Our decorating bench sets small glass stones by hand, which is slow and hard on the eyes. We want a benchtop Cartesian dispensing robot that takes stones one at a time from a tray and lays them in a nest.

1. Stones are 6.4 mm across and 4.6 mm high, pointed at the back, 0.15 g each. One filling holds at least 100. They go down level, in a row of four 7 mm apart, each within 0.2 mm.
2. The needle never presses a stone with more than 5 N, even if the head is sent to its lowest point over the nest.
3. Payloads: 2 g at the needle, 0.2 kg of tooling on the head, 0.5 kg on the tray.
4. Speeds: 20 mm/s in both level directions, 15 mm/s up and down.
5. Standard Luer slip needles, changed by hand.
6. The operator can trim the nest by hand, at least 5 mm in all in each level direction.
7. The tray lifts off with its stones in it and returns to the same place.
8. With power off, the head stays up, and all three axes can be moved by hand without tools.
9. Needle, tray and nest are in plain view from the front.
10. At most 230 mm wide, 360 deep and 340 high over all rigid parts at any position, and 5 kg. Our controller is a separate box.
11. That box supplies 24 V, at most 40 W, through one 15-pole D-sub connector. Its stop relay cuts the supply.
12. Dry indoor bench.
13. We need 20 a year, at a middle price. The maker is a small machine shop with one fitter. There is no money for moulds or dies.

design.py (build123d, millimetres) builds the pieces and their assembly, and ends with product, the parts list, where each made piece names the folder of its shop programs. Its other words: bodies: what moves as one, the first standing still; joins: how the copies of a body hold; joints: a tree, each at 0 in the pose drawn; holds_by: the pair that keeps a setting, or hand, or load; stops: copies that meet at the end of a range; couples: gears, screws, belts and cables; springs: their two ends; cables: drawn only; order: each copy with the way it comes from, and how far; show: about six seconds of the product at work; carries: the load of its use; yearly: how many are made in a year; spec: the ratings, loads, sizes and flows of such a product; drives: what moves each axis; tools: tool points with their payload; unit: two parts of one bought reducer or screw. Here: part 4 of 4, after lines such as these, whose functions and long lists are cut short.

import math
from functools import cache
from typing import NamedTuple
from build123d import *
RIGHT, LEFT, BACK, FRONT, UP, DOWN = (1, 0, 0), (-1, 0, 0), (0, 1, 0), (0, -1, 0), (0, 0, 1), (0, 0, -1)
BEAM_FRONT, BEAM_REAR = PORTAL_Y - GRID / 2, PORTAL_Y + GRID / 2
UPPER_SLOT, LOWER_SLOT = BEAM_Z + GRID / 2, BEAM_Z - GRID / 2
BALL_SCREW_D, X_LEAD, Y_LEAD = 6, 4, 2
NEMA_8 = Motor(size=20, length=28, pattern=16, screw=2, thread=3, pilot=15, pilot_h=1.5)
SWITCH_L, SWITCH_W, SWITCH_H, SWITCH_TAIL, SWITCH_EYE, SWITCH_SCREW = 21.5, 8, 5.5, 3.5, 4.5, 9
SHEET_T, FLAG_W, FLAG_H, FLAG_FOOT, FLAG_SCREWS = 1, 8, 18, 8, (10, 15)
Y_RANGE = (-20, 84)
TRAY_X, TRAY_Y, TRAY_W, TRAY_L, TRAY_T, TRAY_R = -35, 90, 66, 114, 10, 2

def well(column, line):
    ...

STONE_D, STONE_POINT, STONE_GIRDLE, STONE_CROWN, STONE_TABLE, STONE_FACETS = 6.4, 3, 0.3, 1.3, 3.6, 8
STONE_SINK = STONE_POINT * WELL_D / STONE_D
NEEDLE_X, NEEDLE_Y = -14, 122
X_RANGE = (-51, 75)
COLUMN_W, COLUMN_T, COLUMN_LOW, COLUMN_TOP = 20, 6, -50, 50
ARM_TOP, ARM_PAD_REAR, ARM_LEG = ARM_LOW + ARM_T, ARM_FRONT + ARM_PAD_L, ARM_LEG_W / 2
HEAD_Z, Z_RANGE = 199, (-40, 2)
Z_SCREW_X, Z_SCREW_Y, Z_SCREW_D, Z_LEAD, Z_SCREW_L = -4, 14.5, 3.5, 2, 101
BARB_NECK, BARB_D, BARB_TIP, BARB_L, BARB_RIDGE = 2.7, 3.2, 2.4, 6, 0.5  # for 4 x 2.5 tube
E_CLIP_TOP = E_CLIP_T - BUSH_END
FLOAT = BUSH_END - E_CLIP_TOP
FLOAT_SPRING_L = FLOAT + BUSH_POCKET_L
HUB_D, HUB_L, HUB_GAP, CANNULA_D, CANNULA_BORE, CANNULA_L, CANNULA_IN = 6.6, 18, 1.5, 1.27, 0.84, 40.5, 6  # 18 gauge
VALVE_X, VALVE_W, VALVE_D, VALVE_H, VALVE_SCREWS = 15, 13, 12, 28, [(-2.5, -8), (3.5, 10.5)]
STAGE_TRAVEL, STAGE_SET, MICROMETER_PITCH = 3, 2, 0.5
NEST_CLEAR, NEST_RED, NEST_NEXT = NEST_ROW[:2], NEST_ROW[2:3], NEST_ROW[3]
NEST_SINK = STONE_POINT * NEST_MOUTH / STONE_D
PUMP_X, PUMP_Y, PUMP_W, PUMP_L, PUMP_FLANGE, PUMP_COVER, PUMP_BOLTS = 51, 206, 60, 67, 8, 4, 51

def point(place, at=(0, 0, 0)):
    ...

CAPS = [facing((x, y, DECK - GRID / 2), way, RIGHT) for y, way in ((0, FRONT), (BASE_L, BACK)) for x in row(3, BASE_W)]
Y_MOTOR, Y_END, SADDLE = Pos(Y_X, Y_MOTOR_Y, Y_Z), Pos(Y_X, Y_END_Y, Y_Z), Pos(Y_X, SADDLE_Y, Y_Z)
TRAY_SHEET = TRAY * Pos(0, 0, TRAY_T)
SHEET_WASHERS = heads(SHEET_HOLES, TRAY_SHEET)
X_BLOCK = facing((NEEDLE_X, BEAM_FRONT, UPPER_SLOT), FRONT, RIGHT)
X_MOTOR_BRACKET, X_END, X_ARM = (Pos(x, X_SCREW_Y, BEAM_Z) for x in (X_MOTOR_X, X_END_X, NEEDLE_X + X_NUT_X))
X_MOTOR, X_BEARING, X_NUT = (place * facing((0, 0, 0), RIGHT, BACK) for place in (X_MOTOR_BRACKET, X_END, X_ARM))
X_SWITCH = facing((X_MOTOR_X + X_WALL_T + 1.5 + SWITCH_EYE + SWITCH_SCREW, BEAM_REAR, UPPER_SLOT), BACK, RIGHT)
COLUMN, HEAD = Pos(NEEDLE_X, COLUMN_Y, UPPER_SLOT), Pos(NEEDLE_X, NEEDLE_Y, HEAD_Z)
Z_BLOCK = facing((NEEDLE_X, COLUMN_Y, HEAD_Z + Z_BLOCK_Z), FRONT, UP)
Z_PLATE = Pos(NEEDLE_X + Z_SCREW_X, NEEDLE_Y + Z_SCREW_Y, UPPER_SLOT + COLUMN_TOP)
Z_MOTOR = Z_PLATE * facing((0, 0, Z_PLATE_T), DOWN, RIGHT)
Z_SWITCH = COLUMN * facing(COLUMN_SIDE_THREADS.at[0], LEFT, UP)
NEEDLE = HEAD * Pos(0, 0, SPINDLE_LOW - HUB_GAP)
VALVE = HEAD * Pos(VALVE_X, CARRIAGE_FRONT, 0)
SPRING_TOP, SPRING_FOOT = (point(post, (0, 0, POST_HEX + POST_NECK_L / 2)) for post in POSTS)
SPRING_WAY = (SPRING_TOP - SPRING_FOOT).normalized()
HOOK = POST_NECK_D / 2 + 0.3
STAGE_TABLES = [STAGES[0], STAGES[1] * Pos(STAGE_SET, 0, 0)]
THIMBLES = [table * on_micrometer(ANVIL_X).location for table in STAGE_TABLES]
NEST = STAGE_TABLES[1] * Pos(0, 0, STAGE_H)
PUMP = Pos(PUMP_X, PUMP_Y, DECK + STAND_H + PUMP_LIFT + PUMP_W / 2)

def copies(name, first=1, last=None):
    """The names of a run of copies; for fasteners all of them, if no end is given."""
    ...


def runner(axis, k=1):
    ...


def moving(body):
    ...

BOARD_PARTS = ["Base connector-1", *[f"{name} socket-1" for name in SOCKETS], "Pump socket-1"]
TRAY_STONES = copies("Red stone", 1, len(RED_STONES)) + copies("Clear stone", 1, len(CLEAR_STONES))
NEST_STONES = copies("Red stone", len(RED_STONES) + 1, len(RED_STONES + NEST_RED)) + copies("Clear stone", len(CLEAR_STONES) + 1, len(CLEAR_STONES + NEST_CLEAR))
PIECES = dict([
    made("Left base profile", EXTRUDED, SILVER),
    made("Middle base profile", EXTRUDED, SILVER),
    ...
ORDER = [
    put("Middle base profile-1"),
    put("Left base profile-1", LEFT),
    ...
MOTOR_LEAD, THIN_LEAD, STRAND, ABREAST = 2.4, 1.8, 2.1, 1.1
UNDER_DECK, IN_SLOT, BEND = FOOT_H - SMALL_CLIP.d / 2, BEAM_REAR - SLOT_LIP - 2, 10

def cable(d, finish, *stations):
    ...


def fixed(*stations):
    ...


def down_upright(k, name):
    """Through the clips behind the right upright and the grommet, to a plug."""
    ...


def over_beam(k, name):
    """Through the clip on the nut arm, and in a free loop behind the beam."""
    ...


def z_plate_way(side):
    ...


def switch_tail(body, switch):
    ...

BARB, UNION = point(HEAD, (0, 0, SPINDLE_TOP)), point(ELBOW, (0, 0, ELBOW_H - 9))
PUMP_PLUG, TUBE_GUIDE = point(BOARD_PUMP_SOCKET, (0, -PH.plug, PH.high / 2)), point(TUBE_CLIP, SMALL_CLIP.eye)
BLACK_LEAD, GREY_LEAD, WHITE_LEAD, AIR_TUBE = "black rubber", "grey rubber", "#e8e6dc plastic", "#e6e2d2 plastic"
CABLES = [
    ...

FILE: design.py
    cable(THIN_LEAD, GREY_LEAD, switch_tail("frame", X_SWITCH),  # X home switch
          *fixed(((-15, IN_SLOT, UPPER_SLOT), RIGHT), ((40, IN_SLOT, UPPER_SLOT), RIGHT), ((58, BEAM_REAR + 2.4, UPPER_SLOT - 1), (1, 0.1, -0.3))), *down_upright(3, "X home")),
    cable(MOTOR_LEAD, WHITE_LEAD,  # Z motor
          ("carriage", point(Z_PLATE, (-ABREAST, NEMA_8.size / 2, 26)), BACK), *z_plate_way(-ABREAST), *over_beam(0, "Head")),
    cable(THIN_LEAD, WHITE_LEAD, switch_tail("carriage", Z_SWITCH),  # Z home switch
          ("carriage", point(Z_SWITCH, (29, 0, SWITCH_H / 2)), UP), ("carriage", point(X_ARM, (-COLUMN_W - 3, ARM_PAD_REAR, ARM_TOP + 4)), BACK), *over_beam(1, "Z home")),
    cable(THIN_LEAD, WHITE_LEAD,  # valve
          ("head", point(VALVE, (4.8, -8.5, VALVE_H / 2)), UP), ("head", point(VALVE, (14, 14, 100)), (0, 0.3, 1)),
          ("head", point(VALVE, (0, 34, 135)), (-0.8, 0.5, 0)), *z_plate_way(ABREAST), *over_beam(-1, "Valve")),

    cable(MOTOR_LEAD, BLACK_LEAD,  # pump, with a loop that lets the cover be lifted to reach the plug
          *fixed((point(PUMP, (-20, PUMP_L, -15)), BACK), (point(PUMP, (-20, PUMP_L + 14, -1)), UP), (point(PUMP, (-7, PUMP_L + 14, 14)), RIGHT),
                 (point(PUMP, (6, PUMP_L + 14, -1)), DOWN), (PUMP_PLUG + (0, 0, 10), DOWN), (PUMP_PLUG, DOWN))),
]

BASE_PROFILES = ["Left base profile-1", "Middle base profile-1", "Right base profile-1"]
STAGE_WAYS = {"lower": FRONT, "upper": RIGHT}
STAGE_RANGES = {"lower": (-STAGE_TRAVEL, STAGE_TRAVEL), "upper": (-STAGE_TRAVEL - STAGE_SET, STAGE_TRAVEL - STAGE_SET)}
NEEDLE_TIP = point(NEEDLE, (0, 0, -HUB_L - CANNULA_L))
PICK, PLACE = point(TRAY_SHEET, (*well(-3, 6), SHEET_T)), point(NEST, NEST_NEXT)
STONE_H, OVERTRAVEL = STONE_POINT + STONE_GIRDLE + STONE_CROWN, 1
PICK_Z, PLACE_Z = (at.Z - sink + STONE_H - NEEDLE_TIP.Z for at, sink in ((PICK, STONE_SINK), (PLACE, NEST_SINK)))

product = {
    "name": "Benchtop Cartesian dispensing robot",
    "yearly": 20,
    "pieces": PIECES,
    "bodies": {
        "frame": BASE_PROFILES,
        "table": [*runner("Y", 1), *runner("Y", 2), "Y nut-1", "Y nut bracket-1", "Saddle-1", "Tray pin-1", "Tray pin-2", "Tray body-1", "Tray sheet-1", *copies("Sheet washer", 1, len(SHEET_WASHERS)), "Home flag-1", *TRAY_STONES, *moving("table")],
        "y screw": ["Y screw-1", "Y motor shaft-1", "Y coupling-1", "Lock nut-1", "Knob-1", *copies("Bearing inner ring", 1, 2), *moving("y screw")],
        "carriage": [*runner("X"), "Column-1", "X nut arm-1", "X nut-1", "Home flag-2", "Z rail-1", "Small rail stop-3", "Z motor plate-1", "Z liner-1", "Z motor-1", "Home switch-3", "Spring post-1", "Spring-1", "Stop bush-2", "Loop clip-1", *moving("carriage")],
        "x screw": ["X screw-1", "Bearing inner ring-3"],
        "head": [*runner("Z"), "Z carriage-1", "Z nut-1", "Z flag-1", "Spring post-2", "Needle holder-1", "Spindle bush-1", "Spindle bush-2", "Float spring-1", "Valve-1", "Grip nut-1", "Grip-1", *moving("head")],
        "spindle": ["Spindle-1", "Spindle clip-1", "Needle hub-1", "Cannula-1"],
        "z screw": ["Z screw-1"],
        "lower stage": ["Stage table-1", "Stage anvil-1", "Stage gib screw-1", "Stage base-2", "Micrometer stem-2", *moving("lower stage")],
        "lower thimble": ["Micrometer thimble-1"],
        "upper stage": ["Stage table-2", "Stage anvil-2", "Stage gib screw-2", "Nest-1", *NEST_STONES, *moving("upper stage")],
        "upper thimble": ["Micrometer thimble-2"],
    },
    "joins": [
        *[[f"End cap-{k + 1}", BASE_PROFILES[k % 3], "press"] for k in range(len(CAPS))],
        *[[f"Large rail stop-{k}", "Y rail-1", "clamp"] for k in (1, 2)],
        *[[f"Small rail stop-{k}", rail, "clamp"] for k, rail in ((1, "X rail-1"), (2, "X rail-1"), (3, "Z rail-1"))],
        # The Y screw's fixed bearing is tight in the bracket's post and clamped by the lock nut. The outer rings at the
        # screws' far ends slide: that of X floats, and the wave washer behind that of Y preloads both Y bearings.
        ["Bearing outer ring-1", "Y motor bracket-1", "press"],
        *[[f"Bearing inner ring-{k}", shaft, "press"] for k, shaft in ((2, "Y screw-1"), (3, "X screw-1"))],
        *[[f"Tray pin-{k}", "Saddle-1", "press"] for k in (1, 2)],
        *[[f"Spindle bush-{k}", "Needle holder-1", "press"] for k in (1, 2)],
        ["Needle hub-1", "Spindle-1", "press"],  # a Luer taper, pushed on and twisted off by hand
        *[[clinched, "Chassis-1", "press"] for clinched in copies("Standoff", 1, 4) + copies("Clinch nut", 1, 4)],
        *[[f"Slot cover-{k}", "Beam-1", "snap"] for k in (1, 2)],
        ["Grommet-1", "Chassis-1", "snap"],
        ["Grommet-2", "Cover-1", "snap"],
        ["Base liner-1", "Left base profile-1", "glue"],
        ["Base liner-2", "Right base profile-1", "glue"],
        ["Z liner-1", "Z motor plate-1", "glue"],
        *[[part, "Driver board-1", "solder"] for part in BOARD_PARTS],
        *[[stone, "Tray sheet-1", "rests"] for stone in TRAY_STONES],
        *[[stone, "Nest-1", "rests"] for stone in NEST_STONES],
    ],
    # Past its range each axis meets a stop: the tray the motor's wall or a stop screw, the X nut its
    # motor's boss or the end block, the head the column's ledge or a stop screw. The rubber clips cushion
    # the Y stop screw and the ledge; the others only keep the blocks on their rails.
    "joints": [
        {"name": "y", "type": "slide", "on": "frame", "moves": "table", "at": point(SADDLE), "axis": BACK, "range": Y_RANGE},
        {"name": "x", "type": "slide", "on": "frame", "moves": "carriage", "at": point(X_BLOCK), "axis": RIGHT, "range": X_RANGE},
        {"name": "z", "type": "slide", "on": "carriage", "moves": "head", "at": point(Z_BLOCK), "axis": UP, "range": Z_RANGE},
        {"name": "float", "type": "slide", "on": "head", "moves": "spindle", "at": point(HEAD), "axis": UP, "range": (0, FLOAT)},
        {"name": "y screw", "type": "hinge", "on": "frame", "moves": "y screw", "at": point(Y_MOTOR), "axis": BACK},
        {"name": "x screw", "type": "hinge", "on": "frame", "moves": "x screw", "at": point(X_MOTOR), "axis": RIGHT},
        {"name": "z screw", "type": "hinge", "on": "carriage", "moves": "z screw", "at": point(Z_MOTOR), "axis": UP},
        *[joint for k, (name, on) in enumerate((("lower", "frame"), ("upper", "lower stage"))) for joint in (
            {"name": f"{name} thimble", "type": "screw", "on": on, "moves": f"{name} thimble", "at": point(THIMBLES[k]), "axis": STAGE_WAYS[name], "pitch": MICROMETER_PITCH,
             "range": [360 * end / MICROMETER_PITCH for end in STAGE_RANGES[name]], "holds_by": [f"Micrometer thimble-{k + 1}", f"Micrometer stem-{k + 1}"]},
            {"name": f"{name} stage", "type": "slide", "on": on, "moves": f"{name} stage", "at": point(STAGE_TABLES[k]), "axis": STAGE_WAYS[name], "range": STAGE_RANGES[name]},
        )],
    ],
    "stops": [
        {"joint": "float", "at": 0, "between": ["Spindle clip-1", "Spindle bush-2"]},
        {"joint": "float", "at": FLOAT, "between": ["Spindle clip-1", "Spindle bush-1"]},
    ],
    "couples": [
        *[{"follows": f"{axis.lower()} screw", "drive": axis.lower(), "ratio": -360 / lead, "between": [f"{axis} screw-1", f"{axis} nut-1"], "unit": True} for axis, lead in (("X", X_LEAD), ("Y", Y_LEAD), ("Z", Z_LEAD))],
        *[{"follows": f"{name} stage", "drive": f"{name} thimble", "ratio": MICROMETER_PITCH / 360, "between": [f"Stage anvil-{k + 1}", f"Micrometer thimble-{k + 1}"], "unit": True} for k, name in enumerate(STAGE_WAYS)],
    ],
    # Thrust is 2 pi x torque x efficiency / lead: 0.9 on the ball screws and 0.55 on the Z screw,
    # rated at the running torque (X 0.02, Y 0.007, Z 0.008 N m), peak at the holding torque. A full step is 0.01 mm on each axis.
    # Y loses 7 N to drag; its peak stays below the wave washer's 26 N, and that of Z below the 30 N at which the cannula buckles.
    "drives": [
        {"joint": "x", "by": ["X motor-1", "X screw-1"], "rated": 28, "peak": 49, "speed": 20},
        {"joint": "y", "by": ["Y motor-1", "Y motor shaft-1"], "rated": 12, "peak": 21, "speed": 20},
        {"joint": "z", "by": ["Z motor-1", "Z screw-1"], "rated": 13, "peak": 26, "speed": 15},
    ],
    # The head carries 0.2 kg of tooling. The needle lifts by suction alone: 0.8 bar on its bore holds 4.5 g, and it is rated at 2.
    "tools": [
        {"on": "Cannula-1", "at": NEEDLE_TIP, "payload_kg": 0.002},
        {"on": "Needle holder-1", "at": point(HEAD), "payload_kg": 0.2},
        {"on": "Tray sheet-1", "at": point(TRAY_SHEET, (0, 0, SHEET_T)), "payload_kg": 0.5},
    ],
    "springs": [
        {"copy": "Spring-1", "from": ["head", SPRING_FOOT + SPRING_WAY * HOOK], "to": ["carriage", SPRING_TOP - SPRING_WAY * HOOK]},
        {"copy": "Float spring-1", "from": ["spindle", point(HEAD, (0, 0, E_CLIP_TOP))], "to": ["head", point(HEAD, (0, 0, E_CLIP_TOP + FLOAT_SPRING_L))]},
    ],
    "cables": CABLES,
    "order": ORDER,
    "show": [
        {"move": {"x": PICK.X - NEEDLE_X, "y": NEEDLE_Y - PICK.Y}, "seconds": 1},
        {"move": {"z": PICK_Z}, "seconds": 0.8},
        {"move": {"z": PICK_Z - OVERTRAVEL, "float": OVERTRAVEL}, "seconds": 0.2},
        {"move": {"z": PICK_Z, "float": 0}, "seconds": 0.2},
        {"move": {"z": 0}, "seconds": 0.8},
        {"move": {"x": PLACE.X - NEEDLE_X, "y": NEEDLE_Y - TRAY_Y - well(0, -9)[1]}, "seconds": 1.6},
        {"move": {"z": PLACE_Z}, "seconds": 0.6},
        {"move": {"z": 0}, "seconds": 0.6},
        {"move": {"x": 0, "y": 0}, "seconds": 1.2},
    ],
    "carries": [{"on": ["Tray sheet-1"], "newtons": 5}],
    "spec": {
        "grams": 4200,  # an estimate, without the controller
        "volts": 24,
        "watts": 30,
        "flows": [{"of": "air", "bar": 0.8, "in": NEEDLE_TIP + (0, 0, 1), "out": BARB + (0, 0, BARB_L - 1), "bore": 0.8}],  # suction
    },
}
